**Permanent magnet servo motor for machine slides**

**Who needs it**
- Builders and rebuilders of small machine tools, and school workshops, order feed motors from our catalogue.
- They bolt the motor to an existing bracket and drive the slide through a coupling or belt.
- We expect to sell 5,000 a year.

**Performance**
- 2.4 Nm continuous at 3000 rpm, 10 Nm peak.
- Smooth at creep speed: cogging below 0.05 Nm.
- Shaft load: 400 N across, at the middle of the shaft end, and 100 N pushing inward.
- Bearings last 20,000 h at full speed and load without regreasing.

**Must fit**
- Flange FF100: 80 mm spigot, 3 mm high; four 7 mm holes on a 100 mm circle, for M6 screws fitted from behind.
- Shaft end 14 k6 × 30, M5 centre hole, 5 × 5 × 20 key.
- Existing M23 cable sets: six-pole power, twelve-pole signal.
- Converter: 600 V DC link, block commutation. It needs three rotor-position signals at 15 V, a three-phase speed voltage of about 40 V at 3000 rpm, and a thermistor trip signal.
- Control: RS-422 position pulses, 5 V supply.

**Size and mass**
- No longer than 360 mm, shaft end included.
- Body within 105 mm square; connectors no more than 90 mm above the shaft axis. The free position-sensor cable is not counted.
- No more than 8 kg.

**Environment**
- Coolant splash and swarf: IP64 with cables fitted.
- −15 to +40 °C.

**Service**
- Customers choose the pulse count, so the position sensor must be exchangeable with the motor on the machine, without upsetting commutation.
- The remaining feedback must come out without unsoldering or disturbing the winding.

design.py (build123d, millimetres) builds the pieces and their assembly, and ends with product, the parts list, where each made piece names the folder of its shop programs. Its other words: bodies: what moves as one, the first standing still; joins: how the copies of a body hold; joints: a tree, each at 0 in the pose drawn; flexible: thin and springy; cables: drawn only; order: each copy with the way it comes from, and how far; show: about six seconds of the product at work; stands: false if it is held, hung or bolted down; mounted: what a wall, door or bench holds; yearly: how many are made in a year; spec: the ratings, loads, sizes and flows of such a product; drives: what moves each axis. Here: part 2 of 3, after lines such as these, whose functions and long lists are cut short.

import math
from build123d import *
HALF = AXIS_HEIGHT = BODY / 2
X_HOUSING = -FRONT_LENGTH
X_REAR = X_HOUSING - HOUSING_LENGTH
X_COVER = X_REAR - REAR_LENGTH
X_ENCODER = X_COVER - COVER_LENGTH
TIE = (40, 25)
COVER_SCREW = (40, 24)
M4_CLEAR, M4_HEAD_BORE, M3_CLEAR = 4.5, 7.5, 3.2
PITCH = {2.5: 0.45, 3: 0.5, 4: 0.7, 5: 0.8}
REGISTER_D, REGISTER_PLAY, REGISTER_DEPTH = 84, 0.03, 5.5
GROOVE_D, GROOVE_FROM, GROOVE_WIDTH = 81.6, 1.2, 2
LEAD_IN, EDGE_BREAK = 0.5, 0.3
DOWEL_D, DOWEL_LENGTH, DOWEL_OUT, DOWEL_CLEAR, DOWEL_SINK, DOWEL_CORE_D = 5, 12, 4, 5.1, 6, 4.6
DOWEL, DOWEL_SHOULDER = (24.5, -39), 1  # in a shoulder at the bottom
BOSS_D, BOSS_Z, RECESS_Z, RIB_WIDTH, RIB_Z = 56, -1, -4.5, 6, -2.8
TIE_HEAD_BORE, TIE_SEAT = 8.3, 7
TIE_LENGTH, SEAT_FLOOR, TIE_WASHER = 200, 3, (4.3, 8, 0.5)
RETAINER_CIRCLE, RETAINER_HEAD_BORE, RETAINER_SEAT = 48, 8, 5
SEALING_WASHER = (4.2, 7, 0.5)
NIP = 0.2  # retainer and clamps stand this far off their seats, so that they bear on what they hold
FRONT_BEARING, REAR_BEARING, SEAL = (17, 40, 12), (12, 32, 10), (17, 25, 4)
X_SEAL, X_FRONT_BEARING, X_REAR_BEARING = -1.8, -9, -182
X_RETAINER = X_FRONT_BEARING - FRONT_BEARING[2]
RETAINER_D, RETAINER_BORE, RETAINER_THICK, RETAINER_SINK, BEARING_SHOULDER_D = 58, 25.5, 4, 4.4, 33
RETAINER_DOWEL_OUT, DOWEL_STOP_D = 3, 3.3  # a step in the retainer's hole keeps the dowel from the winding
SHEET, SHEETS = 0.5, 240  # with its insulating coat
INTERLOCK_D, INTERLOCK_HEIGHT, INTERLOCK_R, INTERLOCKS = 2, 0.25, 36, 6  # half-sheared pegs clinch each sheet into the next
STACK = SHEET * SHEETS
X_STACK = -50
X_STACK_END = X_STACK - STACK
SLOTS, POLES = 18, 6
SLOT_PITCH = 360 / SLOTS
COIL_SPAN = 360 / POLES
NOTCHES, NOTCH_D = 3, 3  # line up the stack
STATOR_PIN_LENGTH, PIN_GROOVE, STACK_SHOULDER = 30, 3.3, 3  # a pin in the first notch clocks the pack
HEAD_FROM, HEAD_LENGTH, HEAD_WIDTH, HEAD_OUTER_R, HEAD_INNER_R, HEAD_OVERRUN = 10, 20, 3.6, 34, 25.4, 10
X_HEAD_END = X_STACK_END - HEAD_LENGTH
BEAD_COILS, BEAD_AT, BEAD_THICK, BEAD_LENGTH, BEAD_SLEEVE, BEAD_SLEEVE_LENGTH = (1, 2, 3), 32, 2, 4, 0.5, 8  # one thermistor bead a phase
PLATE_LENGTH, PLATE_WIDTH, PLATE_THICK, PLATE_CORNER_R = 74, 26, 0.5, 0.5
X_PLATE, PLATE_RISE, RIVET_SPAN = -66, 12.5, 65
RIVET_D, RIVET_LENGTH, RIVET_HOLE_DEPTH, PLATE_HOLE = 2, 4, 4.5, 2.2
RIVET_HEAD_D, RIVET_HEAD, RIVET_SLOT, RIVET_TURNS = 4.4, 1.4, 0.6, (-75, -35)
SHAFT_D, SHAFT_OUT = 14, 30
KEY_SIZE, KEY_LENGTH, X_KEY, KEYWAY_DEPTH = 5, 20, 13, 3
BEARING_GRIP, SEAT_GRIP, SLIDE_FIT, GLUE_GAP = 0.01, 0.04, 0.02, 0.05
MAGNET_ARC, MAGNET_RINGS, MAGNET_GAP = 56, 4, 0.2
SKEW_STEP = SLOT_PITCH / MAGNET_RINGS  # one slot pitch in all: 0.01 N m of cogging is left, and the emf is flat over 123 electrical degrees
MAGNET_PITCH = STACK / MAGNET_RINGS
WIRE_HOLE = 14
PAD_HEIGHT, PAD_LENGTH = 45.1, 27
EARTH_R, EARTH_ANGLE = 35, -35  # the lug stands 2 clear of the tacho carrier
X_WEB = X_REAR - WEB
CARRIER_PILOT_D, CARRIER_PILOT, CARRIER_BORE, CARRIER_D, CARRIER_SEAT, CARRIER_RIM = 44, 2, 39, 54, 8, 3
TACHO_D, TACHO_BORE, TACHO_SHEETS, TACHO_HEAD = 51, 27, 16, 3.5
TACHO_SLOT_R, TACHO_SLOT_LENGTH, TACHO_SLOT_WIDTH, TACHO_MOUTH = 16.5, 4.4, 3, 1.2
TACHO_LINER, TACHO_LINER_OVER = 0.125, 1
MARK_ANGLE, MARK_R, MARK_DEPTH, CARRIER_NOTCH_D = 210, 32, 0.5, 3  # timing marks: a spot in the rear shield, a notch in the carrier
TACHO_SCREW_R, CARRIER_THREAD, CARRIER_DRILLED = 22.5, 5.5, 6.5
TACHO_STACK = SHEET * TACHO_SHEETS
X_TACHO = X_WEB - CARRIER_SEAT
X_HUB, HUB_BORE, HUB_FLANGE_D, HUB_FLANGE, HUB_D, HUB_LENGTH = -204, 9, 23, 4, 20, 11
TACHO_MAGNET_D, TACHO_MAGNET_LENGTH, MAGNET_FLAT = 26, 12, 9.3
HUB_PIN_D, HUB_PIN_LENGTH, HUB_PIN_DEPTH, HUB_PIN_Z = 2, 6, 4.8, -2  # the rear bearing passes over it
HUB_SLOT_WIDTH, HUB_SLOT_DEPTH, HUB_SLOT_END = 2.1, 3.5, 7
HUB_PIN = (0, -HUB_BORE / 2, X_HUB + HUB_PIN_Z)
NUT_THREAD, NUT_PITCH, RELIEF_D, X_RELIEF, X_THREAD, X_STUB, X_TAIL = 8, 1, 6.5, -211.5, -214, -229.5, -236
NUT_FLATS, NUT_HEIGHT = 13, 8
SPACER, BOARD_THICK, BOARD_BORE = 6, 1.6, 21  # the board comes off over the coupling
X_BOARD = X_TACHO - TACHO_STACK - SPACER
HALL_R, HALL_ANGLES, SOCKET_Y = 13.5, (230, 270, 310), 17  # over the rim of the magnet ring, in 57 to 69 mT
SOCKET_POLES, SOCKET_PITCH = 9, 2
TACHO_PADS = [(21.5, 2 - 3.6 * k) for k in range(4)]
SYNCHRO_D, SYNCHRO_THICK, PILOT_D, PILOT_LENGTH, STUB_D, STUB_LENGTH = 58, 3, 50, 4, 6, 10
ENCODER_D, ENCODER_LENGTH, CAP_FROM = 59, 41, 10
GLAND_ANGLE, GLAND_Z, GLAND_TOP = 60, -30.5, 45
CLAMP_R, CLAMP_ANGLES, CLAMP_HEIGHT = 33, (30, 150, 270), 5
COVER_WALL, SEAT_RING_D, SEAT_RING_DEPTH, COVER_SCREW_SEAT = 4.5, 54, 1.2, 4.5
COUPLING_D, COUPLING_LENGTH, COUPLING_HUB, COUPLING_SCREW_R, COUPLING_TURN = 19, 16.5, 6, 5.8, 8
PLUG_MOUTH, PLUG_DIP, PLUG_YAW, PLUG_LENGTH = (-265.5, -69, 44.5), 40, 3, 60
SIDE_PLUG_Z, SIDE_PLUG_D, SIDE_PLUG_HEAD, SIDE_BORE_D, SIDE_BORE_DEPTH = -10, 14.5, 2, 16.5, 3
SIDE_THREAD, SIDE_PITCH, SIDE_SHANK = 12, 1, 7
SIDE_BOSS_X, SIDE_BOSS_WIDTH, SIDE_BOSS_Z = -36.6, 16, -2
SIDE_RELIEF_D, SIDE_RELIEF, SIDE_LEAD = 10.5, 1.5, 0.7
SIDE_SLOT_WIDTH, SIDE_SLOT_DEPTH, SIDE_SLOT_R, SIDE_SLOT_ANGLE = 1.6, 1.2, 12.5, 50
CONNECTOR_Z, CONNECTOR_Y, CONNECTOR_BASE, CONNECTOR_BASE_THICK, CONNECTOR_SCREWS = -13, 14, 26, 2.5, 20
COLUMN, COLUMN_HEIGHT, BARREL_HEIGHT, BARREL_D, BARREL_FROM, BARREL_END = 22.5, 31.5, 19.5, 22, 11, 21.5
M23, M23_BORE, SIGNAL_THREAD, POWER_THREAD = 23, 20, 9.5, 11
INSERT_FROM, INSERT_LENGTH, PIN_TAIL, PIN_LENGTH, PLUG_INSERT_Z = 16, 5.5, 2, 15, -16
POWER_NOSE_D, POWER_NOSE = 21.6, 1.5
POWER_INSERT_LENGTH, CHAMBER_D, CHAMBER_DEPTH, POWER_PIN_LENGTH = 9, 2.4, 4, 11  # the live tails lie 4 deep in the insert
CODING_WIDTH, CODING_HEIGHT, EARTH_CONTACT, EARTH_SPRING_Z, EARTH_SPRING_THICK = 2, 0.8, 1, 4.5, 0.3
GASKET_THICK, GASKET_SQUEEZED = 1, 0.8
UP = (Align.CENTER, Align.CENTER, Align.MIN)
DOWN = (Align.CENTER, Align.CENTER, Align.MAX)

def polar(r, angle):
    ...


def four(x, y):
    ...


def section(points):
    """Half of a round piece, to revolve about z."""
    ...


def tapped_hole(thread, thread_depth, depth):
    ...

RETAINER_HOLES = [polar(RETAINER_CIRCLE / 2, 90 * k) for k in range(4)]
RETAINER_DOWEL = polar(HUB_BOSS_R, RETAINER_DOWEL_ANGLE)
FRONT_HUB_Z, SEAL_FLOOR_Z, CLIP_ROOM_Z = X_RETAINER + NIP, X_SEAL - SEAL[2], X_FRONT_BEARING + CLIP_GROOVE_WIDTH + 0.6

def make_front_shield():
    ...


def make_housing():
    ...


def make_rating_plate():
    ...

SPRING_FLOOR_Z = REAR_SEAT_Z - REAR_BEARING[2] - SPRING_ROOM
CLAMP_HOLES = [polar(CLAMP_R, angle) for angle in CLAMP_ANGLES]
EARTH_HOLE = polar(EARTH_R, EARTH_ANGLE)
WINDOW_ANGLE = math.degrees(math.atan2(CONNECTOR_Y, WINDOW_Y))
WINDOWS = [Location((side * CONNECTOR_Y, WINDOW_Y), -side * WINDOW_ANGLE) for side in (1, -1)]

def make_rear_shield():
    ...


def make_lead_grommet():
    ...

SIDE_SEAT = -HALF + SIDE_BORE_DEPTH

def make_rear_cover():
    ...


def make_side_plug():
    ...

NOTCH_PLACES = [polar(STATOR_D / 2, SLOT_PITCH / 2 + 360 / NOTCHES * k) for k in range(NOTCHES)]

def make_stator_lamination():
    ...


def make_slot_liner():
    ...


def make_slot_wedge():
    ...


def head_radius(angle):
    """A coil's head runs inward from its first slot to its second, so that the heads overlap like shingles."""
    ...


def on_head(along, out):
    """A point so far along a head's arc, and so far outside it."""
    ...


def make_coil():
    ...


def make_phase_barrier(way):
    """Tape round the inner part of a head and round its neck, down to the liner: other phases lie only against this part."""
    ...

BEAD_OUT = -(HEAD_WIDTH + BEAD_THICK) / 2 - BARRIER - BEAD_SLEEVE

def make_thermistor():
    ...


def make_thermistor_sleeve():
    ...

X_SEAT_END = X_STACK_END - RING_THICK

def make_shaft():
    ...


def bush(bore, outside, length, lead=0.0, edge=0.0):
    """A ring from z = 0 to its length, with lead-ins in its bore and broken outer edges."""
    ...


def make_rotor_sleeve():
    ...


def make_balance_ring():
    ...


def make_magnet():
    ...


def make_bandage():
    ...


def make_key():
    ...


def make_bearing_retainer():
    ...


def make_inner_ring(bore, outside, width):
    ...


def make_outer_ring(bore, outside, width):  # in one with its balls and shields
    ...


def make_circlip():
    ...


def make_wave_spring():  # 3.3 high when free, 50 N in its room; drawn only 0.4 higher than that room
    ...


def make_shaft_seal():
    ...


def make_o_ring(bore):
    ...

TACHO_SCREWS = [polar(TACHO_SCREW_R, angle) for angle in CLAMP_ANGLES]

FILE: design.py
TACHO_INTERLOCKS = [polar(TACHO_SCREW_R, angle + 60) for angle in CLAMP_ANGLES]
CARRIER_NOTCH = polar(SYNCHRO_D / 2, MARK_ANGLE)
CARRIER_END = -CARRIER_SEAT - CARRIER_RIM
CARRIER_FRONT = [((CARRIER_PILOT_D - REGISTER_PLAY) / 2 - LEAD_IN, CARRIER_PILOT), ((CARRIER_PILOT_D - REGISTER_PLAY) / 2, CARRIER_PILOT - LEAD_IN),
                 ((CARRIER_PILOT_D - REGISTER_PLAY) / 2, 0), (SYNCHRO_D / 2, 0)]
CARRIER_OUTSIDE = [(CARRIER_D / 2 - EDGE_BREAK, CARRIER_END), (CARRIER_D / 2, CARRIER_END + EDGE_BREAK), (CARRIER_D / 2, -SYNCHRO_THICK),
                   (SYNCHRO_D / 2, -SYNCHRO_THICK), (SYNCHRO_D / 2, 0)]
CARRIER_INSIDE = [(TACHO_D / 2 + EDGE_BREAK, CARRIER_END), (TACHO_D / 2, CARRIER_END + EDGE_BREAK), (TACHO_D / 2, -CARRIER_SEAT),
                  (CARRIER_BORE / 2, -CARRIER_SEAT), (CARRIER_BORE / 2, CARRIER_PILOT)]
TACHO_PLAY = 0.15
HUB_OUTSIDE = [(HUB_D / 2 - GLUE_GAP - EDGE_BREAK, -HUB_LENGTH), (HUB_D / 2 - GLUE_GAP, -HUB_LENGTH + EDGE_BREAK), (HUB_D / 2 - GLUE_GAP, -HUB_FLANGE),
               (HUB_FLANGE_D / 2, -HUB_FLANGE), (HUB_FLANGE_D / 2, 0)]


def make_tacho_carrier():
    with BuildPart() as carrier:
        revolve(section([*CARRIER_FRONT[:-1], *CARRIER_OUTSIDE[::-1], *CARRIER_INSIDE]), Axis.Z)
        with Locations(*[Location((x, y, -CARRIER_SEAT), (180, 0, 0)) for x, y in TACHO_SCREWS]):
            add(tapped_hole(3, CARRIER_THREAD, CARRIER_DRILLED), mode=Mode.SUBTRACT)
        with Locations(CARRIER_NOTCH):
            Cylinder(CARRIER_NOTCH_D / 2, SYNCHRO_THICK, align=DOWN, mode=Mode.SUBTRACT)
    return carrier.part


def make_tacho_lamination():
    with BuildPart() as lamination:
        with BuildSketch():
            Circle((TACHO_D - TACHO_PLAY) / 2)
            Circle(TACHO_BORE / 2, mode=Mode.SUBTRACT)
            with PolarLocations(TACHO_SLOT_R, SLOTS):
                SlotOverall(TACHO_SLOT_LENGTH, TACHO_SLOT_WIDTH, mode=Mode.SUBTRACT)
            with PolarLocations(TACHO_BORE / 2 + 0.5, SLOTS):
                Rectangle(3, TACHO_MOUTH, mode=Mode.SUBTRACT)
            with Locations(*TACHO_SCREWS):
                Circle(M3_CLEAR / 2, mode=Mode.SUBTRACT)
        extrude(amount=SHEET)
        with Locations(*TACHO_INTERLOCKS):
            Cylinder(INTERLOCK_D / 2, SHEET + INTERLOCK_HEIGHT, align=UP)
            Cylinder(INTERLOCK_D / 2, INTERLOCK_HEIGHT, align=UP, mode=Mode.SUBTRACT)
    return lamination.part


def make_tacho_liner():
    """Folded shut over the wires, so that it closes the slot's mouth too; its lap is left out."""
    with BuildPart() as liner:
        with BuildSketch():
            SlotOverall(TACHO_SLOT_LENGTH, TACHO_SLOT_WIDTH)
            SlotOverall(TACHO_SLOT_LENGTH - 2 * TACHO_LINER, TACHO_SLOT_WIDTH - 2 * TACHO_LINER, mode=Mode.SUBTRACT)
        extrude(amount=TACHO_STACK / 2 + TACHO_LINER_OVER, both=True)
    return liner.part


def make_tacho_winding():
    inner, outer, face = TACHO_SLOT_R - 2.4, TACHO_SLOT_R + 2.4, TACHO_STACK / 2 + TACHO_LINER_OVER
    with BuildPart() as winding:
        revolve(section([(inner, face), (outer, face), (outer, TACHO_STACK / 2 + TACHO_HEAD, 1.5), (inner, TACHO_STACK / 2 + TACHO_HEAD, 1.5)]), Axis.Z)
        with BuildSketch():
            with PolarLocations(TACHO_SLOT_R, SLOTS):
                SlotOverall(TACHO_SLOT_LENGTH - 2 * TACHO_LINER, TACHO_SLOT_WIDTH - 2 * TACHO_LINER)
        extrude(amount=face)
        mirror(about=Plane.XY)
    return winding.part


def make_tacho_hub():
    bore = HUB_BORE / 2
    with BuildPart() as hub:
        revolve(section([*HUB_OUTSIDE, (bore + EDGE_BREAK, 0), (bore, -EDGE_BREAK), (bore, -HUB_LENGTH)]), Axis.Z)
        with BuildSketch():
            SlotCenterPoint((0, -HUB_SLOT_END / 2), (0, -HUB_SLOT_END), HUB_SLOT_WIDTH)
        extrude(amount=-HUB_SLOT_DEPTH, mode=Mode.SUBTRACT)
        with Locations((0, GLUE_GAP - MAGNET_FLAT, -HUB_FLANGE)):
            Box(HUB_D, HUB_D, HUB_LENGTH, align=(Align.CENTER, Align.MAX, Align.MAX), mode=Mode.SUBTRACT)
    return hub.part


def make_tacho_magnet():
    with BuildPart() as magnet:
        Cylinder(TACHO_MAGNET_D / 2, TACHO_MAGNET_LENGTH, align=DOWN)
        with BuildSketch():
            Circle(HUB_D / 2)
            with Locations((0, -MAGNET_FLAT)):
                Rectangle(HUB_D, HUB_D, align=(Align.CENTER, Align.MAX), mode=Mode.SUBTRACT)
        extrude(amount=-TACHO_MAGNET_LENGTH, mode=Mode.SUBTRACT)
    return magnet.part


def make_hub_pin():
    with BuildPart() as pin:
        with Locations((0, 0, -HUB_PIN_DEPTH)):
            Cylinder(HUB_PIN_D / 2 + 0.02, HUB_PIN_LENGTH, align=UP)
        chamfer(pin.edges().filter_by(GeomType.CIRCLE), 0.2)
    return pin.part


def make_hall_board():
    with BuildPart() as board:
        with BuildSketch():
            Circle(CARRIER_D / 2)
            Circle(BOARD_BORE / 2, mode=Mode.SUBTRACT)
            with Locations(*TACHO_SCREWS):
                Circle(M3_CLEAR / 2, mode=Mode.SUBTRACT)
        extrude(amount=BOARD_THICK)
    return board.part


SOCKET_SPAN = (SOCKET_POLES - 1) * SOCKET_PITCH


def make_hall_socket():  # JST PH
    with BuildPart() as socket:
        Box(SOCKET_SPAN + 3.9, 4.5, 6, align=DOWN)
        with Locations((0, 0, -1.5)):
            Box(SOCKET_SPAN + 2.9, 3.5, 6, align=DOWN, mode=Mode.SUBTRACT)
            with Locations((0, 2)):
                Box(SOCKET_SPAN - 2, 2, 6, align=DOWN, mode=Mode.SUBTRACT)
    return socket.part


def make_hall_plug():
    with BuildPart() as plug:
        with Locations((0, 0, -1.5)):
            Box(SOCKET_SPAN + 2.92, 3.52, 4.5, align=DOWN)
            with Locations((0, 1.75)):
                Box(SOCKET_SPAN - 2.4, 1, 4.5, align=DOWN)
        with Locations((0, 0, -6)):
            Box(SOCKET_SPAN + 3.8, 4.5, 2, align=DOWN)
    return plug.part


def make_earth_lug():
    with BuildPart() as lug:
        with BuildSketch():
            Circle(4)
            Rectangle(8, 3.5, align=(Align.MIN, Align.CENTER))
            Circle(2.15, mode=Mode.SUBTRACT)
        extrude(amount=0.8)
        with Locations((8.5, 0, 1.8)):
            Cylinder(1.7, 5, rotation=(0, 90, 0))
    return lug.part


def make_toothed_washer():
    with BuildPart() as washer:
        with BuildSketch():
            Circle(4)
            Circle(2.15, mode=Mode.SUBTRACT)
            with PolarLocations(4, 8):
                Rectangle(2, 1, mode=Mode.SUBTRACT)
        extrude(amount=0.5)
    return washer.part


# ---------------------------------------------------------------- encoder and coupling

def make_encoder_flange():
    pilot, rim = (PILOT_D - REGISTER_PLAY) / 2, SYNCHRO_D / 2
    with BuildPart() as flange:
        revolve(section([(STUB_D / 2 + 0.05, PILOT_LENGTH), (pilot - LEAD_IN, PILOT_LENGTH), (pilot, PILOT_LENGTH - LEAD_IN), (pilot, 0), (rim, 0),
                         (rim, -SYNCHRO_THICK), (rim - 2.5, -SYNCHRO_THICK), (rim - 2.5, -2 * SYNCHRO_THICK), (rim, -2 * SYNCHRO_THICK),
                         (rim, -CAP_FROM), (rim - 1.5, -CAP_FROM), (rim - 1.5, -CAP_FROM - 8), (STUB_D / 2 + 0.05, -CAP_FROM - 8)]), Axis.Z)
    return flange.part


GLAND_SEAT = Rot(0, 0, GLAND_ANGLE) * Location((ENCODER_D / 2, 0, GLAND_Z), (0, 90, 0))


def make_encoder_cap():
    rim, inner = ENCODER_D / 2, SYNCHRO_D / 2 - 1.52
    with BuildPart() as cap:
        revolve(section([(inner, -CAP_FROM), (rim, -CAP_FROM), (rim, -ENCODER_LENGTH, 4), (0, -ENCODER_LENGTH), (0, -ENCODER_LENGTH + 2),
                         (inner, -ENCODER_LENGTH + 2, 2)]), Axis.Z)
        with Locations(GLAND_SEAT):
            Cylinder(5, 5, align=DOWN, mode=Mode.SUBTRACT)
    return cap.part


def make_encoder_shaft():
    with BuildPart() as shaft:
        with Locations((0, 0, PILOT_LENGTH + STUB_LENGTH)):
            Cylinder((STUB_D - SLIDE_FIT) / 2, STUB_LENGTH + PILOT_LENGTH + CAP_FROM + 10, align=DOWN)
        chamfer(shaft.edges().sort_by(Axis.Z)[-1], 0.4)
        with Locations((0, 0, -CAP_FROM - 8.1)):  # code disc
            Cylinder(19, 1.9, align=DOWN)
    return shaft.part


def make_encoder_gland():
    height = GLAND_TOP - ENCODER_D / 2
    with BuildPart() as gland:
        with BuildSketch():
            RegularPolygon(6.5, 6, major_radius=False, rotation=30)
        extrude(amount=3)
        with BuildSketch(Plane.XY.offset(6.5)):
            RegularPolygon(6.5, 6, major_radius=False, rotation=20)
        extrude(amount=height - 8.5)
        revolve(section([(0, -3), (5, -3), (5, 0), (5.5, 0), (5.5, height - 2), (6.4, height - 2), (5, height), (0, height)]), Axis.Z)
        Hole(3)
    return gland.part


def make_plug_shell():
    """M23 x 1 cable coupling; its mouth is at z = 0."""
    with BuildPart() as shell:
        revolve(section([(M23_BORE / 2, 0), (M23 / 2 - 0.5, 0), (M23 / 2, -0.5), (M23 / 2, -11), (11, -11), (11, -34), (8.3, -46), (8.3, -47.5),
                         (7, -47.5), (7, -49), (7.7, -49), (7.7, -PLUG_LENGTH + 1.5), (6.2, -PLUG_LENGTH), (3, -PLUG_LENGTH), (3, -45), (9, -32),
                         (9, PLUG_INSERT_Z), (M23_BORE / 2, PLUG_INSERT_Z)]), Axis.Z)
        with BuildSketch(Plane.XY.offset(-19)):
            RegularPolygon(11.4, 6, major_radius=False, rotation=15)
            Circle(12.6, mode=Mode.INTERSECT)
            Circle(10.5, mode=Mode.SUBTRACT)
        extrude(amount=-3.5)
        for z, across, length in ((-24, 20.5, 11), (-50, 14, 10)):  # spanner flats
            with Locations((0, 0, z)):
                with GridLocations(0, across + 4, 1, 2):
                    Box(20, 4, length, align=DOWN, mode=Mode.SUBTRACT)
    return shell.part


def make_synchro_clamp():
    with BuildPart() as clamp:
        revolve(section([(M3_CLEAR / 2, NIP), (3.8, NIP), (3.8, SYNCHRO_THICK), (5.5, SYNCHRO_THICK), (5.5, CLAMP_HEIGHT), (M3_CLEAR / 2, CLAMP_HEIGHT)]), Axis.Z)
    return clamp.part


COUPLING_SCREWS = [Location((-3.5, COUPLING_SCREW_R, z), (0, -90, 0)) for z in (-COUPLING_HUB / 2, -COUPLING_LENGTH + COUPLING_HUB / 2)]


def make_coupling():
    folds, rim = 2, COUPLING_D / 2
    step = (COUPLING_LENGTH - 2 * COUPLING_HUB) / (2 * folds + 1)
    bellows = [(r, -COUPLING_HUB - step * (k + end)) for k in range(2 * folds + 1) for r in [rim - 0.5 if k % 2 else 6] for end in (0, 1)]
    with BuildPart() as coupling:
        revolve(section([(STUB_D / 2, 0), (rim, 0), (rim, -COUPLING_HUB), *bellows, (rim, COUPLING_HUB - COUPLING_LENGTH), (rim, -COUPLING_LENGTH),
                         (STUB_D / 2, -COUPLING_LENGTH), (STUB_D / 2, COUPLING_HUB - COUPLING_LENGTH), (5.5, COUPLING_HUB - COUPLING_LENGTH),
                         (5.5, -COUPLING_HUB), (STUB_D / 2, -COUPLING_HUB)]), Axis.Z)
        with Locations((0, 0, -COUPLING_HUB / 2), (0, 0, -COUPLING_LENGTH + COUPLING_HUB / 2)):
            Box(0.8, rim, COUPLING_HUB, align=(Align.CENTER, Align.MIN, Align.CENTER), mode=Mode.SUBTRACT)
        with Locations(*COUPLING_SCREWS):
            Cylinder(2.4, rim, align=UP, mode=Mode.SUBTRACT)
            Cylinder(1.4, 3.5, align=DOWN, mode=Mode.SUBTRACT)
            Cylinder(2.5 / 2, COUPLING_D, align=DOWN, mode=Mode.SUBTRACT)
    return coupling.part


# ---------------------------------------------------------------- connectors

BARREL = Location((0, 0, BARREL_HEIGHT), (0, 90, 0))
POWER_PINS = [polar(5, 60 * k) for k in range(6)]
SIGNAL_PINS = [polar(5.3, 40 * k) for k in range(9)] + [polar(2.2, 60 + 120 * k) for k in range(3)]
POWER_PIN_D, SIGNAL_PIN_D = 2, 1


def flange_sketch(bore):
    with BuildSketch() as sketch:
        RectangleRounded(CONNECTOR_BASE, CONNECTOR_BASE, 3)
        Circle(bore / 2, mode=Mode.SUBTRACT)
        with GridLocations(CONNECTOR_SCREWS, CONNECTOR_SCREWS, 2, 2):
            Circle(M3_CLEAR / 2, mode=Mode.SUBTRACT)
    return sketch.sketch


def coding_key(length, play=0.0):  # clocks the insert in its shell
    with BuildPart() as key:
        with Locations((CODING_HEIGHT + play - M23_BORE / 2, 0, 0)):
            Box(CODING_HEIGHT + 0.3, CODING_WIDTH + 2 * play, length, align=(Align.MAX, Align.CENTER, Align.MIN))
    return key.part


def make_elbow():
    with BuildPart() as elbow:
        extrude(flange_sketch(WIRE_HOLE), CONNECTOR_BASE_THICK)
        with BuildSketch(Plane.XY.offset(CONNECTOR_BASE_THICK)):
            Rectangle(COLUMN, COLUMN)
            with GridLocations(COLUMN + 6, COLUMN + 6, 2, 2):  # flutes over the screws
                Circle(9.2, mode=Mode.SUBTRACT)
        extrude(amount=COLUMN_HEIGHT - CONNECTOR_BASE_THICK)
        chamfer(elbow.edges().group_by(Axis.Z)[-1], 0.4)
        with Locations(BARREL):
            Cylinder(9, BARREL_FROM, align=UP)
            with Locations((0, 0, BARREL_FROM)):
                Cylinder(BARREL_D / 2, BARREL_END - BARREL_FROM, align=UP)
        with Locations(*[(x, y, CONNECTOR_BASE_THICK) for x, y in four(CONNECTOR_SCREWS / 2, CONNECTOR_SCREWS / 2)]):  # way in for the screws
            Cylinder(3, COLUMN_HEIGHT, align=UP, mode=Mode.SUBTRACT)
        # wire way
        Cylinder(WIRE_HOLE / 2 + 1, COLUMN_HEIGHT - 3, align=UP, mode=Mode.SUBTRACT)
        with Locations(BARREL):
            Cylinder(6.2, BARREL_END, align=UP, mode=Mode.SUBTRACT)
            with Locations((0, 0, INSERT_FROM)):
                Cylinder(M23_BORE / 2, BARREL_END, align=UP, mode=Mode.SUBTRACT)
                add(coding_key(BARREL_END - INSERT_FROM))
    return elbow.part


def make_thread_sleeve(length, nose=0.0):
    with BuildPart() as sleeve:
        add(bush(M23_BORE, M23, length - nose, edge=0.5))
        if nose:
            add(bush(M23_BORE, POWER_NOSE_D, length))
    return sleeve.part


def make_insert(pins, pin_d, length=INSERT_LENGTH):
    with BuildPart() as insert:
        Cylinder(M23_BORE / 2, length, align=UP)
        with Locations(*pins):
            Hole(pin_d / 2)
        add(coding_key(length, 0.05), mode=Mode.SUBTRACT)
    return insert.part


def make_earth_spring():
    """Bonds the shell to the earth contact; its tip is drawn 0.2 into the shell that it presses on."""
    x, y = POWER_PINS[EARTH_CONTACT]
    with BuildPart() as spring:
        with BuildSketch(Plane.XY.offset(EARTH_SPRING_Z)):
            with Locations(Location((x, y), math.degrees(math.atan2(y, x)))):
                Circle(POWER_PIN_D / 2 + 0.5)
                Rectangle(M23_BORE / 2, POWER_PIN_D, align=(Align.MIN, Align.CENTER))
                Circle(POWER_PIN_D / 2, mode=Mode.SUBTRACT)
            Circle(M23_BORE / 2 + 0.2, mode=Mode.INTERSECT)
        extrude(amount=EARTH_SPRING_THICK)
    return spring.part


def make_power_insert():
    with BuildPart() as insert:
        add(make_insert(POWER_PINS, POWER_PIN_D, POWER_INSERT_LENGTH))
        with Locations(*POWER_PINS):
            Cylinder(CHAMBER_D / 2, CHAMBER_DEPTH, align=UP, mode=Mode.SUBTRACT)
        add(make_earth_spring(), mode=Mode.SUBTRACT)
    return insert.part


def make_pin(d, tail=-PIN_TAIL, length=PIN_LENGTH):
    with BuildPart() as pin:
        with Locations((0, 0, tail)):
            Cylinder(d / 2, length, align=UP)
        chamfer(pin.edges().sort_by(Axis.Z)[-1], d / 4)
    return pin.part


def make_gasket():
    with BuildPart() as gasket:
        extrude(flange_sketch(WIRE_HOLE), GASKET_THICK)
    return gasket.part


# ---------------------------------------------------------------- standard parts

def make_cap_screw(d, length):
    head, key = {2.5: (4.5, 2), 3: (5.5, 2.5), 4: (7, 3)}[d]
    with BuildPart() as screw:
        Cylinder(head / 2, d, align=UP)
        Cylinder(d / 2, length, align=DOWN)
        chamfer(screw.edges().sort_by(Axis.Z)[-1], 0.1 * d)
        chamfer(screw.edges().sort_by(Axis.Z)[0], 0.12 * d)
        with BuildSketch(Plane.XY.offset(d)):
            RegularPolygon(key / 2, 6, major_radius=False)
        extrude(amount=-0.55 * d, mode=Mode.SUBTRACT)
    return screw.part


def make_pan_screw(d, length):
    head, height = {3: (5.6, 2.4), 4: (8, 3.1)}[d]
    with BuildPart() as screw:
        Cylinder(head / 2, height, align=UP)
        fillet(screw.edges().sort_by(Axis.Z)[-1], 0.55 * height)
        Cylinder(d / 2, length, align=DOWN)
        chamfer(screw.edges().sort_by(Axis.Z)[0], 0.12 * d)
        with BuildSketch(Plane.XY.offset(height)):
            Rectangle(0.9 * d, 0.22 * d)
            Rectangle(0.22 * d, 0.9 * d)
        extrude(amount=-0.55 * height, mode=Mode.SUBTRACT)
    return screw.part


def make_lock_nut():
    with BuildPart() as nut:
        with BuildSketch():
            RegularPolygon(NUT_FLATS / 2, 6, major_radius=False)
        extrude(amount=NUT_HEIGHT - 2)
        with Locations((0, 0, NUT_HEIGHT - 2)):
            Cone(NUT_FLATS / 2 - 0.2, NUT_FLATS / 2 - 1.2, 2, align=UP)
        Hole(NUT_THREAD / 2)
    return nut.part


def make_dowel(d, length):
    with BuildPart() as dowel:
        Cylinder(d / 2, length, align=UP)
        chamfer(dowel.edges().filter_by(GeomType.CIRCLE), 0.1 * d)
    return dowel.part


def make_rivet():
    with BuildPart() as rivet:
        Cylinder(RIVET_HEAD_D / 2, RIVET_HEAD, align=UP)
        fillet(rivet.edges().sort_by(Axis.Z)[-1], 0.7 * RIVET_HEAD)
        with Locations((0, 0, RIVET_HEAD / 2)):
            Box(RIVET_HEAD_D, RIVET_SLOT, RIVET_HEAD, align=UP, mode=Mode.SUBTRACT)
        Cylinder(RIVET_D / 2 + 0.02, RIVET_LENGTH, align=DOWN)
    return rivet.part


# ---------------------------------------------------------------- assembly

MOTOR = Location(Plane((0, 0, AXIS_HEIGHT), x_dir=(0, 1, 0), z_dir=(1, 0, 0)))
BACK = Rot(180, 0, 0)
X_MIDDLE = X_STACK - STACK / 2
COILS = SLOTS // 2
X_BEAD = X_STACK_END - HEAD_FROM - 2 * BEAD_SLEEVE


def at(x, across=0, up=0, turn=0):
    """A place at x along the shaft, off its axis by across and up."""
    return MOTOR * Pos(across, up, x) * Rot(0, 0, turn)


POWER, SIGNAL = (Pos(X_REAR + CONNECTOR_Z, side * CONNECTOR_Y, AXIS_HEIGHT + PAD_HEIGHT + GASKET_SQUEEZED) for side in (1, -1))
INSERT = BARREL * Pos(0, 0, INSERT_FROM)
PLUG = Pos(PLUG_MOUTH) * Rot(0, 0, PLUG_YAW) * Rot(90 + PLUG_DIP, 0, 0)
PLUG_INSERT = PLUG * Pos(0, 0, PLUG_INSERT_Z)
PLATE = Location(Plane((X_PLATE, HALF, AXIS_HEIGHT + PLATE_RISE), x_dir=(-1, 0, 0), z_dir=(0, 1, 0)))
SIDE = at(X_COVER + SIDE_PLUG_Z, SIDE_SEAT) * Rot(0, -90, 0)
EARTH = at(X_WEB, *EARTH_HOLE) * BACK
LUG = EARTH * Pos(0, 0, 0.5) * Rot(0, 0, -90 - EARTH_ANGLE)
COUPLING = at(X_STUB, turn=COUPLING_TURN)
BEADS = [at(X_BEAD, turn=2 * SLOT_PITCH * k) for k in BEAD_COILS]
TILES = [(X_STACK - MAGNET_PITCH * (k + 0.5), COIL_SPAN * (pole + 0.5) + SKEW_STEP * (k - (MAGNET_RINGS - 1) / 2))
         for pole in range(POLES) for k in range(MAGNET_RINGS)]
SOCKET = at(X_BOARD - BOARD_THICK, up=SOCKET_Y)

if __name__ == "__main__":
    lamination, liner, wedge, coil, magnet = make_stator_lamination(), make_slot_liner(), make_slot_wedge(), make_coil(), make_magnet()
    tacho_lamination, balance_ring, clamp, spacer = make_tacho_lamination(), make_balance_ring(), make_synchro_clamp(), bush(M3_CLEAR, 6, SPACER)
    elbow, gasket, body_o_ring = make_elbow(), make_gasket(), make_o_ring(81)
    power_pin, signal_pin, signal_insert = make_pin(POWER_PIN_D, CHAMBER_DEPTH, POWER_PIN_LENGTH), make_pin(SIGNAL_PIN_D), make_insert(SIGNAL_PINS, SIGNAL_PIN_D)
    tie_screw, retainer_screw, cover_screw = make_cap_screw(4, TIE_LENGTH), make_cap_screw(4, 20), make_cap_screw(4, 30)
    clamp_screw, tacho_screw, coupling_screw = make_cap_screw(3, 10), make_cap_screw(3, 20), make_cap_screw(2.5, 8)
    connector_screw, rivet, dowel = make_pan_screw(3, 8), make_rivet(), make_dowel(DOWEL_D + BEARING_GRIP, DOWEL_LENGTH)
    sealing_washer, tie_washer, grommet = bush(*SEALING_WASHER), bush(*TIE_WASHER), make_lead_grommet()
    front_barrier, rear_barrier, tacho_liner = make_phase_barrier(1), make_phase_barrier(-1), make_tacho_liner()
    bead, bead_sleeve = make_thermistor(), make_thermistor_sleeve()
    o_ring_offset = GROOVE_FROM + GROOVE_WIDTH / 2
    assembly = Compound(children=[
        at(0) * make_front_shield(),  # Front shield-1
        at(X_HOUSING) * make_housing(),  # Housing-1
        at(X_REAR) * make_rear_shield(),  # Rear shield-1
        at(X_COVER) * make_rear_cover(),  # Rear cover-1
        *[at(x) * body_o_ring for x in (X_HOUSING - o_ring_offset, X_REAR + o_ring_offset, X_COVER + o_ring_offset)],  # Body O-ring
        at(X_HOUSING + DOWEL_OUT, *DOWEL) * BACK * dowel,  # Dowel-1
        at(X_REAR - DOWEL_OUT, *DOWEL) * dowel,  # Dowel-2
        at(FRONT_HUB_Z - RETAINER_DOWEL_OUT, *RETAINER_DOWEL) * dowel,  # Dowel-3
        *[at(-TIE_SEAT, *p) * tie_washer for p in four(*TIE)],  # Tie washer
        *[at(TIE_WASHER[2] - TIE_SEAT, *p) * tie_screw for p in four(*TIE)],  # Tie screw
        *[at(X_ENCODER + COVER_SCREW_SEAT, *p) * BACK * cover_screw for p in four(*COVER_SCREW)],  # Cover screw
        PLATE * make_rating_plate(),  # Rating plate-1
        *[PLATE * Pos(side * RIVET_SPAN / 2, 0, PLATE_THICK) * Rot(0, 0, turn) * rivet for side, turn in zip((1, -1), RIVET_TURNS)],  # Plate rivet
        SIDE * Pos(0, 0, (GASKET_SQUEEZED - GASKET_THICK) / 2) * bush(SIDE_THREAD, 16, GASKET_THICK),  # Plug gasket-1
        SIDE * Pos(0, 0, GASKET_SQUEEZED) * Rot(0, 0, SIDE_SLOT_ANGLE) * make_side_plug(),  # Side plug-1
        *[at(X_STACK_END + SHEET * k) * lamination for k in range(SHEETS)],  # Stator lamination
        at(X_STACK - STATOR_PIN_LENGTH, *NOTCH_PLACES[0]) * make_dowel(NOTCH_D, STATOR_PIN_LENGTH),  # Stator pin-1
        *[at(X_MIDDLE, turn=SLOT_PITCH * k) * liner for k in range(SLOTS)],  # Slot liner
        *[at(X_MIDDLE, turn=SLOT_PITCH * k) * wedge for k in range(SLOTS)],  # Slot wedge
        *[at(X_MIDDLE, turn=2 * SLOT_PITCH * k) * coil for k in range(COILS)],  # Coil
        *[at(X_STACK, turn=2 * SLOT_PITCH * k) * front_barrier for k in range(COILS)],  # Phase barrier
        *[at(X_STACK_END, turn=2 * SLOT_PITCH * k) * rear_barrier for k in range(COILS)],  # Rear phase barrier
        *[place * bead for place in BEADS],  # Thermistor
        *[place * bead_sleeve for place in BEADS],  # Thermistor sleeve
        at(0) * make_shaft(),  # Shaft-1
        Location((X_KEY, 0, AXIS_HEIGHT - SHAFT_D / 2 + KEYWAY_DEPTH)) * BACK * make_key(),  # Key-1
        at(X_STACK_END) * make_rotor_sleeve(),  # Rotor sleeve-1
        *[at(x) * balance_ring for x in (X_STACK, X_SEAT_END)],  # Balance ring
        *[at(x, turn=angle - MAGNET_ARC / 2) * magnet for x, angle in TILES],  # Magnet
        at(X_STACK_END) * make_bandage(),  # Bandage-1
        at(X_RETAINER) * make_inner_ring(*FRONT_BEARING),  # Front bearing inner-1
        at(X_RETAINER) * make_outer_ring(*FRONT_BEARING),  # Front bearing outer-1
        at(X_FRONT_BEARING + 0.05) * make_circlip(),  # Circlip-1
        at(X_SEAL) * make_shaft_seal(),  # Shaft seal-1
        at(X_RETAINER - RETAINER_THICK) * make_bearing_retainer(),  # Bearing retainer-1
        *[at(BOSS_Z - RETAINER_SEAT, *p) * sealing_washer for p in RETAINER_HOLES],  # Sealing washer
        *[at(BOSS_Z - RETAINER_SEAT + SEALING_WASHER[2], *p) * retainer_screw for p in RETAINER_HOLES],  # Retainer screw
        at(X_REAR_BEARING - REAR_BEARING[2]) * make_inner_ring(*REAR_BEARING),  # Rear bearing inner-1
        at(X_REAR_BEARING - REAR_BEARING[2]) * make_outer_ring(*REAR_BEARING),  # Rear bearing outer-1

        at(X_REAR + SPRING_FLOOR_Z - 0.2) * make_wave_spring(),  # Wave spring-1
        *[at(X_REAR) * window * grommet for window in WINDOWS],  # Lead grommet
        EARTH * make_toothed_washer(),  # Toothed washer-1
        LUG * make_earth_lug(),  # Earth lug-1
        EARTH * Pos(0, 0, 1.3) * make_pan_screw(4, 6),  # Earth screw-1
        at(0) * Location(HUB_PIN, (90, 0, 0)) * make_hub_pin(),  # Hub pin-1
        at(X_HUB) * make_tacho_hub(),  # Tacho hub-1
        at(X_HUB - HUB_FLANGE) * make_tacho_magnet(),  # Tacho magnet-1
        at(X_HUB - HUB_LENGTH) * BACK * make_lock_nut(),  # Tacho nut-1
        at(X_WEB) * make_tacho_carrier(),  # Tacho carrier-1
        *[at(X_TACHO - SHEET * k) * Rot(0, 180, 0) * tacho_lamination for k in range(TACHO_SHEETS)],  # Tacho lamination
        *[at(X_TACHO - TACHO_STACK / 2, turn=SLOT_PITCH * k) * Pos(TACHO_SLOT_R, 0) * tacho_liner for k in range(SLOTS)],  # Tacho liner
        at(X_TACHO - TACHO_STACK / 2) * make_tacho_winding(),  # Tacho winding-1
        *[at(X_BOARD, *p) * spacer for p in TACHO_SCREWS],  # Board spacer
        at(X_BOARD - BOARD_THICK) * make_hall_board(),  # Hall board-1
        SOCKET * make_hall_socket(),  # Hall socket-1
        SOCKET * make_hall_plug(),  # Hall plug-1
        *[at(X_BOARD - BOARD_THICK, *p) * BACK * tacho_screw for p in TACHO_SCREWS],  # Tacho screw
        *[at(x, *p) * BACK * clamp for x in (X_WEB, X_ENCODER) for p in CLAMP_HOLES],  # Synchro clamp
        *[at(x - CLAMP_HEIGHT, *p) * BACK * clamp_screw for x in (X_WEB, X_ENCODER) for p in CLAMP_HOLES],  # Clamp screw
        COUPLING * make_coupling(),  # Coupling-1
        *[COUPLING * place * coupling_screw for place in COUPLING_SCREWS],  # Coupling screw
        at(X_ENCODER + SEAT_RING_DEPTH / 2) * make_o_ring(PILOT_D),  # Encoder O-ring-1
        at(X_ENCODER) * make_encoder_flange(),  # Encoder flange-1
        at(X_ENCODER) * make_encoder_cap(),  # Encoder cap-1
        at(X_ENCODER) * make_encoder_shaft(),  # Encoder shaft-1
        at(X_ENCODER) * GLAND_SEAT * make_encoder_gland(),  # Encoder gland-1
        PLUG * make_plug_shell(),  # Encoder plug-1
        PLUG_INSERT * signal_insert,  # Plug insert-1
        *[PLUG_INSERT * Pos(p) * signal_pin for p in SIGNAL_PINS],  # Plug pin
        *[place * Pos(0, 0, -(GASKET_THICK + GASKET_SQUEEZED) / 2) * gasket for place in (POWER, SIGNAL)],  # Connector gasket
        POWER * elbow,  # Power connector-1
        POWER * BARREL * Pos(0, 0, BARREL_END) * make_thread_sleeve(POWER_THREAD, POWER_NOSE),  # Power sleeve-1
        POWER * INSERT * make_power_insert(),  # Power insert-1
        POWER * INSERT * make_earth_spring(),  # Earth spring-1
        *[POWER * INSERT * Pos(p) * power_pin for p in POWER_PINS],  # Power pin
        SIGNAL * elbow,  # Signal connector-1
        SIGNAL * BARREL * Pos(0, 0, BARREL_END) * make_thread_sleeve(SIGNAL_THREAD),  # Signal sleeve-1
        SIGNAL * INSERT * signal_insert,  # Signal insert-1
        *[SIGNAL * INSERT * Pos(p) * signal_pin for p in SIGNAL_PINS],  # Signal pin
        *[place * Pos(x, y, CONNECTOR_BASE_THICK) * connector_screw for place in (POWER, SIGNAL) for x, y in four(CONNECTOR_SCREWS / 2, CONNECTOR_SCREWS / 2)],  # Connector screw
    ])


# ---------------------------------------------------------------- product

def copies(name, first, last=None):
    return [f"{name}-{k}" for k in (range(first, last + 1) if last else range(1, first + 1))]


def lead(d, finish, points):
    """A cable through points, each with its direction."""
    return {"d": d, "finish": finish, "through": [["stator", [round(v, 2) for v in point], [round(v, 3) for v in Vector(way).normalized()]] for point, way in points]}


def round_axis(x, r, angle, sense=1, along=0.0, outward=0.0):
    """A point of a cable that runs round the shaft."""
    (y, z), (ty, tz), (oy, oz) = polar(r, angle), polar(sense, angle + 90), polar(outward, angle)
    return (x, y, AXIS_HEIGHT + z), (along, ty + oy, tz + oz)


def on(place, point, way):
    start = (place * Pos(point)).position
    return start, (place * Pos(Vector(point) + Vector(way))).position - start


def encoder_cable():
    """From the gland, three times round the encoder, into the plug: x, radius, angle, and the lean along and outward."""
    turns = [(-282, 55.5, 73, 0.35, 0.25), (-277.5, 49, 93, 0.2, -0.95), (-277, 37, 120, -0.03, -0.4), (-278.5, 33, 155, -0.06, -0.03),
             (-279.5, 33, 195, -0.04, 0), (-280.5, 35, 250, 0, 0.05),
             (-280.5, 35, 305, 0, -0.05), (-277, 33, 365, 0.15, 0), (-272.5, 35, 410, 0.13, 0.1), (-271, 36, 445, 0, 0),
             (-271.5, 33, 495, -0.04, 0), (-273, 33, 545, 0, 0.05), (-274, 41, 610, 0, 0.1), (-274, 38, 665, 0.05, -0.15),
             (-269.5, 33, 725, 0.2, 0), (-262, 34, 775, 0.27, 0.05), (-259, 36, 812, 0, -0.03), (-265.3, 33, 865, -0.15, 0),
             (-267, 33, 910, 0, 0), (-267, 36, 970, 0, 0.05), (-267, 37, 1025, 0.03, 0.03), (-264, 39, 1080, 0, 0.05), (-266, 41.5, 1150, -0.05, 0.08)]
    gland = at(X_ENCODER) * GLAND_SEAT
    return lead(6, "#38383b rubber", [on(gland, (0, 0, 0), (0, 0, 1)), on(gland, (0, 0, GLAND_TOP - ENCODER_D / 2), (0, 0, 1)),
                                      *[round_axis(x, r, angle, 1, along, out) for x, r, angle, along, out in turns],
                                      on(PLUG, (0, 0, -PLUG_LENGTH), (0, 0, 1)), on(PLUG_INSERT, (0, 0, -PIN_TAIL), (0, 0, 1))])


def from_pin(connector, pin, bend, tail=-PIN_TAIL):
    """A wire from a contact's tail, round the elbow and down into the rear shield."""
    low, side = pin
    x, z = 0.8 * low, BARREL_HEIGHT - low
    return [on(connector, (INSERT_FROM + tail, side, z), (-1, 0, 0)), on(connector, (x + bend, side, z), (-1, 0, 0)),
            on(connector, (x, side, z - bend), (0, 0, -1)), on(connector, (x, 0.8 * side, -2), (0, 0, -1))]


def slack_loop(side, r, shift=0):
    """Beside the tachogenerator: 45 mm to spare, so that the contact can be drawn out of its receptacle."""
    turn = lambda angle: 90 - side * angle + shift
    return [round_axis(X_COVER + 13, r, turn(22), 0, -1, -0.15), round_axis(X_COVER - 1, r, turn(22), 0, -1),
            round_axis(X_COVER - 7, r, turn(33), -side), round_axis(X_COVER - 1, r, turn(44), 0, 1),
            round_axis(X_COVER + 13, r, turn(43), 0, 1)]


def power_leads():
    leads, window = [], 90 - WINDOW_ANGLE
    for pin, colour, coil, shift, r, sense, loop in ((2, "black", 0, -4, 34.6, -1, 35), (3, "brown", 1, 0, 32.6, -1, 33), (4, "grey", 2, 4, 34.6, 1, 31)):
        start = 2 * SLOT_PITCH * coil + (2 if sense < 0 else 14)
        run = [round_axis(X_WEB - 1.5, r, window + shift, 0, 1), round_axis(X_REAR - 2, r, window + shift, 0, 1),
               round_axis(X_HEAD_END - 2, r - 0.5, window + shift + 12 * sense, sense, 0.15)]
        leads.append(lead(1.7, f"{colour} plastic", [*from_pin(POWER, POWER_PINS[pin], 7, CHAMBER_DEPTH), *slack_loop(1, loop, shift), *run,
                                                     round_axis(X_HEAD_END - 0.5, head_radius(start % (2 * SLOT_PITCH)), start, sense, 0.15)]))
    earth = [round_axis(X_COVER + 16, 37.5, 58, -0.4, -1), round_axis(X_COVER + 1, 37.5, 38, -1), round_axis(X_COVER + 14, 38, 14, -0.3, 1),
             on(LUG, (11, 0, 1.8), (-1, 0, 0))]
    return [*leads, lead(1.7, "#9bb52b plastic", [*from_pin(POWER, POWER_PINS[EARTH_CONTACT], 7, CHAMBER_DEPTH), *earth])]


def coil_links():
    """Each coil's end goes to the start of the next in its phase; the last three ends make the star point. All are sleeved."""
    x, outer, inner = X_HEAD_END - 0.6, head_radius(0), head_radius(COIL_SPAN)
    ends = [2 * SLOT_PITCH * k + COIL_SPAN for k in range(COILS)]
    series = [[round_axis(x, inner, a, along=-0.2), round_axis(x - 0.5, inner + 0.8, a + 35, outward=0.15), round_axis(x, outer, a + COIL_SPAN, outward=0.3)] for a in ends[:-3]]
    star = [[round_axis(x, inner, a, along=-0.2), round_axis(x, inner, b, along=0.2)] for a, b in zip(ends[-3:], ends[-2:])]
    return [lead(1.2, "#efe9d6 plastic", points) for points in series + star]


def signal_leads():
    leads, window, pins = [], 90 + WINDOW_ANGLE, iter(sorted(SIGNAL_PINS))
    for k, colour in enumerate(("blue", "red", "yellow", "green", "white", "orange", "violet", "brown", "black")):  # Hall plug
        y = SOCKET_PITCH * k - SOCKET_SPAN / 2
        run = [((X_COVER + 12, y / 2 - 12, AXIS_HEIGHT + 31.5), (-1, 0.2, -0.1)), ((X_COVER - 2, 0.7 * y - 5, AXIS_HEIGHT + 29), (-1, 0.35, -0.3)),
               on(SOCKET, (y - 1, 5, -13), (0.3, -1, 0)), on(SOCKET, (y, 0, -8), (0, 0, 1))]
        leads.append(lead(0.9, f"{colour} plastic", [*from_pin(SIGNAL, next(pins), 4), *run]))
    for y, z in TACHO_PADS:  # tacho winding to the board
        head = round_axis(X_TACHO - TACHO_STACK - 1.7, TACHO_SLOT_R + 2.4, math.degrees(math.atan2(z, y)), 0, 0, 1)
        leads.append(lead(0.9, "orange plastic", [head, ((X_BOARD, y, AXIS_HEIGHT + z), (-1, 0, 0))]))
    # the three beads in series; their leads lie in glass-silicone sleeving inside the heads, apart from the coil links
    bead = lambda k, along, way: on(BEADS[k], (*tuple(on_head(BEAD_AT + along, BEAD_OUT))[:2], -BEAD_LENGTH), (0, 0, way))
    mouth = lambda k, along, way: on(BEADS[k], (*tuple(on_head(BEAD_AT + along, BEAD_OUT))[:2], -BEAD_SLEEVE_LENGTH), (0, 0, way))
    for k in (0, 1):
        leads.append(lead(1.2, "blue plastic", [bead(k, 0.8, -1), mouth(k, 0.8, -1), round_axis(X_HEAD_END - 2.4, 22.8, 2 * SLOT_PITCH * BEAD_COILS[k] + 67),
                                                mouth(k + 1, -0.8, 1), bead(k + 1, -0.8, 1)]))
    for k, way in ((0, -1), (2, 1)):
        angle = 2 * SLOT_PITCH * BEAD_COILS[k] + 48
        run = [round_axis(X_WEB - 1.5, 33, window + 3 * way, 0, 1), round_axis(X_REAR - 2, 33, window + 3 * way, 0, 1),
               round_axis(X_REAR + 1.8, 29, window + 10 * way, way, 0, -0.8), round_axis(X_REAR + 2.2, 25.5, angle - 9 * way, way, 0.1, -0.2)]
        leads.append(lead(1.2, "blue plastic", [*from_pin(SIGNAL, next(pins), 4), *slack_loop(-1, 34.5 + way), *run, mouth(k, 0.8 * way, 1), bead(k, 0.8 * way, 1)]))
    return leads


PAINT = "#4b4d50 paint"
ENCODER = "incremental encoder ROD 426, 58 mm synchro flange, 5 V 0.6 W, with cable gland"
PLUG_UNIT = "M23 cable coupling, 12 pins"
POWER_UNIT = "M23 angled power receptacle, 6 pins, 630 V 20 A"
SIGNAL_UNIT = "M23 angled signal receptacle, 12 pins, 150 V 7 A"
TIE_UNIT = "socket-head motor tie screw M4 x 200, class 10.9, with captive washer ISO 7092"
PHASE_TAPE = {"bought": "polyester phase insulation tape, half-lapped to 0.25, class F", "material": "PET", "finish": "#efe9d6 plastic"}
FORWARD, REARWARD, ABOVE = [1, 0, 0], [-1, 0, 0], [0, 0, 1]
LAMINATIONS, TACHO_LAMINATIONS = copies("Stator lamination", SHEETS), copies("Tacho lamination", TACHO_SHEETS)


def put(names, way=None, travel=None, **more):
    return {"put": [names] if isinstance(names, str) else names, **({"from": way, "travel": travel} if way else {}), **more}


def radial(angle):
    return [0, *[round(v, 3) for v in polar(1, angle)]]


product = {
    "name": "Permanent-magnet servo motor, 2.4 Nm, 3000 rpm",
    "yearly": 5000,
    "pieces": {
        "Front shield": {"folder": "front_shield", "material": "aluminium A380", "finish": PAINT},
        "Housing": {"folder": "housing", "material": "aluminium 6063-T6", "finish": PAINT},
        "Rear shield": {"folder": "rear_shield", "material": "aluminium A380", "finish": PAINT},
        "Rear cover": {"folder": "rear_cover", "material": "aluminium A380", "finish": PAINT,
                       "threads": [{"male": False, "d": SIDE_THREAD, "pitch": SIDE_PITCH, "from": [SIDE_SEAT, 0, SIDE_PLUG_Z], "to": [SIDE_BOSS_X, 0, SIDE_PLUG_Z]}]},
        "Rating plate": {"folder": "rating_plate", "material": "aluminium 1050-H14", "finish": "aluminium"},
        "Side plug": {"folder": "side_plug", "material": "brass C360", "finish": PAINT,
                      "threads": [{"male": True, "d": SIDE_THREAD, "pitch": SIDE_PITCH, "from": [0, 0, -SIDE_RELIEF], "to": [0, 0, -SIDE_SHANK]}]},
        # the strip for both laminations is bought annealed and with its C5 insulating coat
        "Stator lamination": {"folder": "stator_lamination", "material": "electrical steel M400-50A", "finish": "steel"},
        "Tacho lamination": {"folder": "tacho_lamination", "material": "electrical steel M400-50A", "finish": "steel"},
        "Slot wedge": {"folder": "slot_wedge", "material": "PET", "finish": "#efe9d6 plastic"},
        "Shaft": {"folder": "shaft", "material": "steel C45", "finish": "steel"},
        "Rotor sleeve": {"folder": "rotor_sleeve", "material": "structural steel S355", "finish": "steel"},
        "Balance ring": {"folder": "balance_ring", "material": "brass C360", "finish": "brass"},
        "Bearing retainer": {"folder": "bearing_retainer", "material": "mild steel S235", "finish": "zinc steel"},
        "Tacho hub": {"folder": "tacho_hub", "material": "free-cutting steel 11SMnPb30", "finish": "blackened steel"},
        "Tacho carrier": {"folder": "tacho_carrier", "material": "aluminium 6061-T6", "finish": "aluminium"},
        "Hall board": {"folder": "hall_board", "material": "FR4", "finish": "green plastic"},
        "Coil": {"bought": "enamelled copper wire 0.67, class F, 58 turns", "material": "copper", "finish": "copper", "grams": 64},
        # liners are cut from bought film and formed as they go in
        "Slot liner": {"bought": "polyester slot insulation 0.25, class F, creased", "material": "PET", "finish": "#efe9d6 plastic"},
        "Tacho liner": {"bought": "polyester slot insulation 0.125, class F, creased", "material": "PET", "finish": "#efe9d6 plastic"},
        "Phase barrier": PHASE_TAPE,
        "Rear phase barrier": PHASE_TAPE,
        "Tacho winding": {"bought": "enamelled copper wire 0.1, 280 wires a slot, three phases in star", "material": "copper", "finish": "copper", "grams": 18},
        "Thermistor": {"bought": "PTC thermistor bead 145 C, of a triplet DIN 44082", "finish": "#2d62b0 plastic", "grams": 0.1},
        # sleeve and phase tape are two separate layers between the winding and the signal circuit
        "Thermistor sleeve": {"bought": "polyester-aramid insulating cap for winding sensors, 0.5 wall, 4 kV", "material": "PET", "finish": "#efe9d6 plastic"},
        "Magnet": {"bought": "SmCo magnet tile R22 x R19 x 30, 56 degrees", "finish": "nickel", "grams": 14.7},
        "Tacho magnet": {"bought": "SmCo magnet ring 26 x 20 x 12, six poles, with a flat in its bore under a north pole", "finish": "nickel", "grams": 21},
        "Bandage": {"bought": "glass-fibre banding tape with epoxy, 0.5 thick", "finish": "#cdbb7a plastic", "grams": 15},
        "Key": {"bought": "parallel key DIN 6885 A 5 x 5 x 20", "material": "steel C45", "finish": "steel"},
        "Front bearing inner": {"bought": "BEARING 6203"},
        "Front bearing outer": {"bought": "BEARING 6203"},
        "Rear bearing inner": {"bought": "BEARING 6201"},
        "Rear bearing outer": {"bought": "BEARING 6201"},
        "Circlip": {"bought": "circlip DIN 471 17 x 1", "material": "spring steel", "finish": "blackened steel", "flexible": True},
        "Wave spring": {"bought": "wave washer for a 32 mm bearing, 31.4 x 26.5 x 0.4, three waves, 3.3 high", "material": "spring steel", "finish": "blackened steel", "flexible": True},
        "Shaft seal": {"bought": "radial shaft seal with dust lip 17 x 25 x 4, FKM", "material": "rubber FKM", "finish": "#77726c rubber", "grams": 2},
        "Body O-ring": {"bought": "ORING 81x1.5", "material": "rubber NBR"},
        "Encoder O-ring": {"bought": "ORING 50x1.5", "material": "rubber NBR"},
        "Plug gasket": {"bought": "flat sealing ring 12 x 16 x 1, NBR", "material": "rubber NBR", "finish": "black rubber"},
        "Connector gasket": {"bought": "flange gasket for M23 receptacles, NBR", "material": "rubber NBR", "finish": "black rubber"},
        # a screw maker's special length; 2.5 N m gives 3 kN. At -15 C, settled and tightened a quarter short, 0.95 kN is left, and the joints
        # hold 26 N m by friction; the hot housing adds 2 kN, which is 145 MPa under the washer
        "Tie washer": {"bought": TIE_UNIT, "material": "steel C45", "finish": "zinc steel"},
        "Tie screw": {"bought": TIE_UNIT, "material": "bolt steel 23MnB4", "finish": "zinc steel",
                      "threads": [{"male": True, "d": 4, "pitch": PITCH[4], "from": [0, 0, 20 - TIE_LENGTH], "to": [0, 0, -TIE_LENGTH]}]},
        "Cover screw": {"bought": "ISO4762 M4x30"},
        "Retainer screw": {"bought": "ISO4762 M4x20", "finish": "zinc steel"},
        "Tacho screw": {"bought": "ISO4762 M3x20"},
        "Clamp screw": {"bought": "ISO4762 M3x10"},
        "Coupling screw": {"bought": "ISO4762 M2.5x8"},
        "Connector screw": {"bought": "ISO7045 M3x8", "finish": PAINT},
        "Earth screw": {"bought": "ISO7045 M4x6"},
        "Tacho nut": {"bought": "all-metal self-locking nut DIN 980 V M8 x 1", "material": "bolt steel 23MnB4", "finish": "zinc steel",
                      "threads": [{"male": False, "d": NUT_THREAD, "pitch": NUT_PITCH, "from": [0, 0, 0], "to": [0, 0, NUT_HEIGHT]}]},
        "Stator pin": {"bought": "ISO2338 3x30"},
        "Dowel": {"bought": "ISO2338 5x12"},
        "Sealing washer": {"bought": "copper sealing ring 4.2 x 7 x 0.5", "material": "copper", "finish": "copper"},
        "Lead grommet": {"bought": "oval silicone grommet for a 16 x 8 hole", "material": "silicone", "finish": "black rubber"},
        "Hub pin": {"bought": "grooved pin ISO 8740 2 x 6", "material": "free-cutting steel 11SMnPb30", "finish": "steel"},
        "Plate rivet": {"bought": "grooved drive pin 2 x 4 with a slotted round head", "material": "stainless steel 304", "finish": "steel"},
        "Toothed washer": {"bought": "toothed washer DIN 6797 A 4.3", "material": "spring steel", "finish": "zinc steel"},
        "Earth lug": {"bought": "crimp ring terminal DIN 46234 4-1", "material": "copper", "finish": "tin"},
        "Board spacer": {"bought": "spacer sleeve 6 x 3.2 x 6", "material": "brass C360", "finish": "brass"},
        "Synchro clamp": {"bought": "synchro-flange clamp for M3", "material": "stainless steel 303", "finish": "blackened steel"},
        "Hall socket": {"bought": "JST B9B-PH-K header, 9 poles", "finish": "white plastic", "grams": 0.5},
        "Hall plug": {"bought": "JST PHR-9 plug, 9 poles", "finish": "white plastic", "grams": 0.4},
        "Coupling": {"bought": "short bellows coupling 19 x 16.5 with clamp hubs, bores 6", "material": "aluminium 6061-T6", "finish": "aluminium", "grams": 10,
                     "threads": [{"male": False, "d": 2.5, "pitch": PITCH[2.5], "from": [0.4, COUPLING_SCREW_R, s.position.Z], "to": [7, COUPLING_SCREW_R, s.position.Z]}
                                 for s in COUPLING_SCREWS]},
        "Encoder flange": {"bought": ENCODER, "material": "aluminium 6061-T6", "finish": "aluminium", "grams": 160},
        "Encoder cap": {"bought": ENCODER, "material": "aluminium 6061-T6", "finish": "#15151f paint", "grams": 60},
        "Encoder shaft": {"bought": ENCODER, "material": "stainless steel 304", "finish": "steel", "grams": 15},
        "Encoder gland": {"bought": ENCODER, "material": "brass C360", "finish": "nickel", "grams": 12},
        "Encoder plug": {"bought": PLUG_UNIT, "material": "brass C360", "finish": "nickel", "grams": 55},
        "Plug insert": {"bought": PLUG_UNIT, "material": "PBT-GF30 V0", "finish": "black plastic"},
        "Plug pin": {"bought": PLUG_UNIT, "material": "brass C360", "finish": "gold"},
        "Power connector": {"bought": POWER_UNIT, "material": "zinc", "finish": PAINT},
        "Power sleeve": {"bought": POWER_UNIT, "material": "brass C360", "finish": "nickel"},
        "Power insert": {"bought": POWER_UNIT, "material": "PBT-GF30 V0", "finish": "black plastic"},
        "Power pin": {"bought": POWER_UNIT, "material": "brass C360", "finish": "gold"},
        "Earth spring": {"bought": POWER_UNIT, "material": "phosphor bronze", "finish": "tin", "flexible": True},
        "Signal connector": {"bought": SIGNAL_UNIT, "material": "zinc", "finish": PAINT},
        "Signal sleeve": {"bought": SIGNAL_UNIT, "material": "brass C360", "finish": "nickel"},
        "Signal insert": {"bought": SIGNAL_UNIT, "material": "PBT-GF30 V0", "finish": "black plastic"},
        "Signal pin": {"bought": SIGNAL_UNIT, "material": "brass C360", "finish": "gold"},
    },
    "bodies": {
        "stator": ["Housing-1"],
        "rotor": ["Shaft-1", "Key-1", "Rotor sleeve-1", *copies("Balance ring", 2), *copies("Magnet", POLES * MAGNET_RINGS), "Bandage-1",
                  "Front bearing inner-1", "Rear bearing inner-1", "Circlip-1", "Tacho hub-1", "Tacho magnet-1", "Tacho nut-1",
                  "Hub pin-1", "Coupling-1", *copies("Coupling screw", 2), "Encoder shaft-1"],
    },
    # every screw but the earth screw and the side plug also takes medium threadlocker, which is not listed
    "joins": [
        *[[*pair, "crimp"] for pack in (LAMINATIONS, TACHO_LAMINATIONS) for pair in zip(pack, pack[1:])],  # interlocks, clinched in the die
        *[[sheet, "Housing-1", "press"] for sheet in LAMINATIONS],  # shrunk in as one pack, with the housing at 160 C
        ["Stator pin-1", "Housing-1", "glue"],
        ["Dowel-1", "Housing-1", "press"],
        ["Dowel-2", "Housing-1", "press"],
        ["Dowel-3", "Front shield-1", "press"],
        # impregnating varnish, down to the tacho winding; it bonds every sheet, not only the one named
        *[[liner, LAMINATIONS[SHEETS // 2], "glue"] for liner in copies("Slot liner", SLOTS)],
        *[[f"Coil-{k + 1}", f"Slot liner-{(2 * k + leg) % SLOTS + 1}", "glue"] for k in range(COILS) for leg in (0, 3)],
        *[[f"Coil-{k + 1}", f"Slot wedge-{(2 * k + leg) % SLOTS + 1}", "glue"] for k in range(COILS) for leg in (0, 3)],
        *[[f"{barrier}-{k + 1}", f"Coil-{k + 1}", "glue"] for barrier in ("Phase barrier", "Rear phase barrier") for k in range(COILS)],
        *[[f"Thermistor-{k + 1}", f"Thermistor sleeve-{k + 1}", "glue"] for k in range(len(BEAD_COILS))],
        *[[f"Thermistor sleeve-{k + 1}", f"Rear phase barrier-{coil + 1}", "glue"] for k, coil in enumerate(BEAD_COILS)],
        *[[liner, other, "glue"] for liner in copies("Tacho liner", SLOTS) for other in (TACHO_LAMINATIONS[0], "Tacho winding-1")],
        # sleeve and balance rings are shrunk on hot
        *[[name, "Shaft-1", "press"] for name in ("Rotor sleeve-1", "Balance ring-1", "Balance ring-2", "Front bearing inner-1", "Rear bearing inner-1", "Key-1", "Hub pin-1")],
        *[[tile, "Rotor sleeve-1", "glue"] for tile in copies("Magnet", POLES * MAGNET_RINGS)],
        *[["Bandage-1", tile, "glue"] for tile in copies("Magnet", POLES * MAGNET_RINGS)],
        ["Circlip-1", "Shaft-1", "snap"],
        ["Tacho magnet-1", "Tacho hub-1", "glue"],
        ["Coupling-1", "Shaft-1", "clamp"],
        ["Coupling-1", "Encoder shaft-1", "clamp"],
        ["Shaft seal-1", "Front shield-1", "press"],
        *[[grommet, "Rear shield-1", "press"] for grommet in copies("Lead grommet", 2)],
        *[[rivet, "Housing-1", "press"] for rivet in copies("Plate rivet", 2)],
        ["Encoder cap-1", "Encoder flange-1", "press"],  # the encoder comes closed, as one unit
        ["Hall socket-1", "Hall board-1", "solder"],
        ["Hall plug-1", "Hall socket-1", "press"],  # a friction lock that unplugs by hand
    ],
    "joints": [{"name": "shaft", "type": "hinge", "on": "stator", "moves": "rotor", "at": [0, 0, AXIS_HEIGHT], "axis": FORWARD}],
    "drives": [{"joint": "shaft", "by": ["Coil-1", "Magnet-1"], "rated": 2.4, "peak": 10, "speed": 18000, "brake": False}],
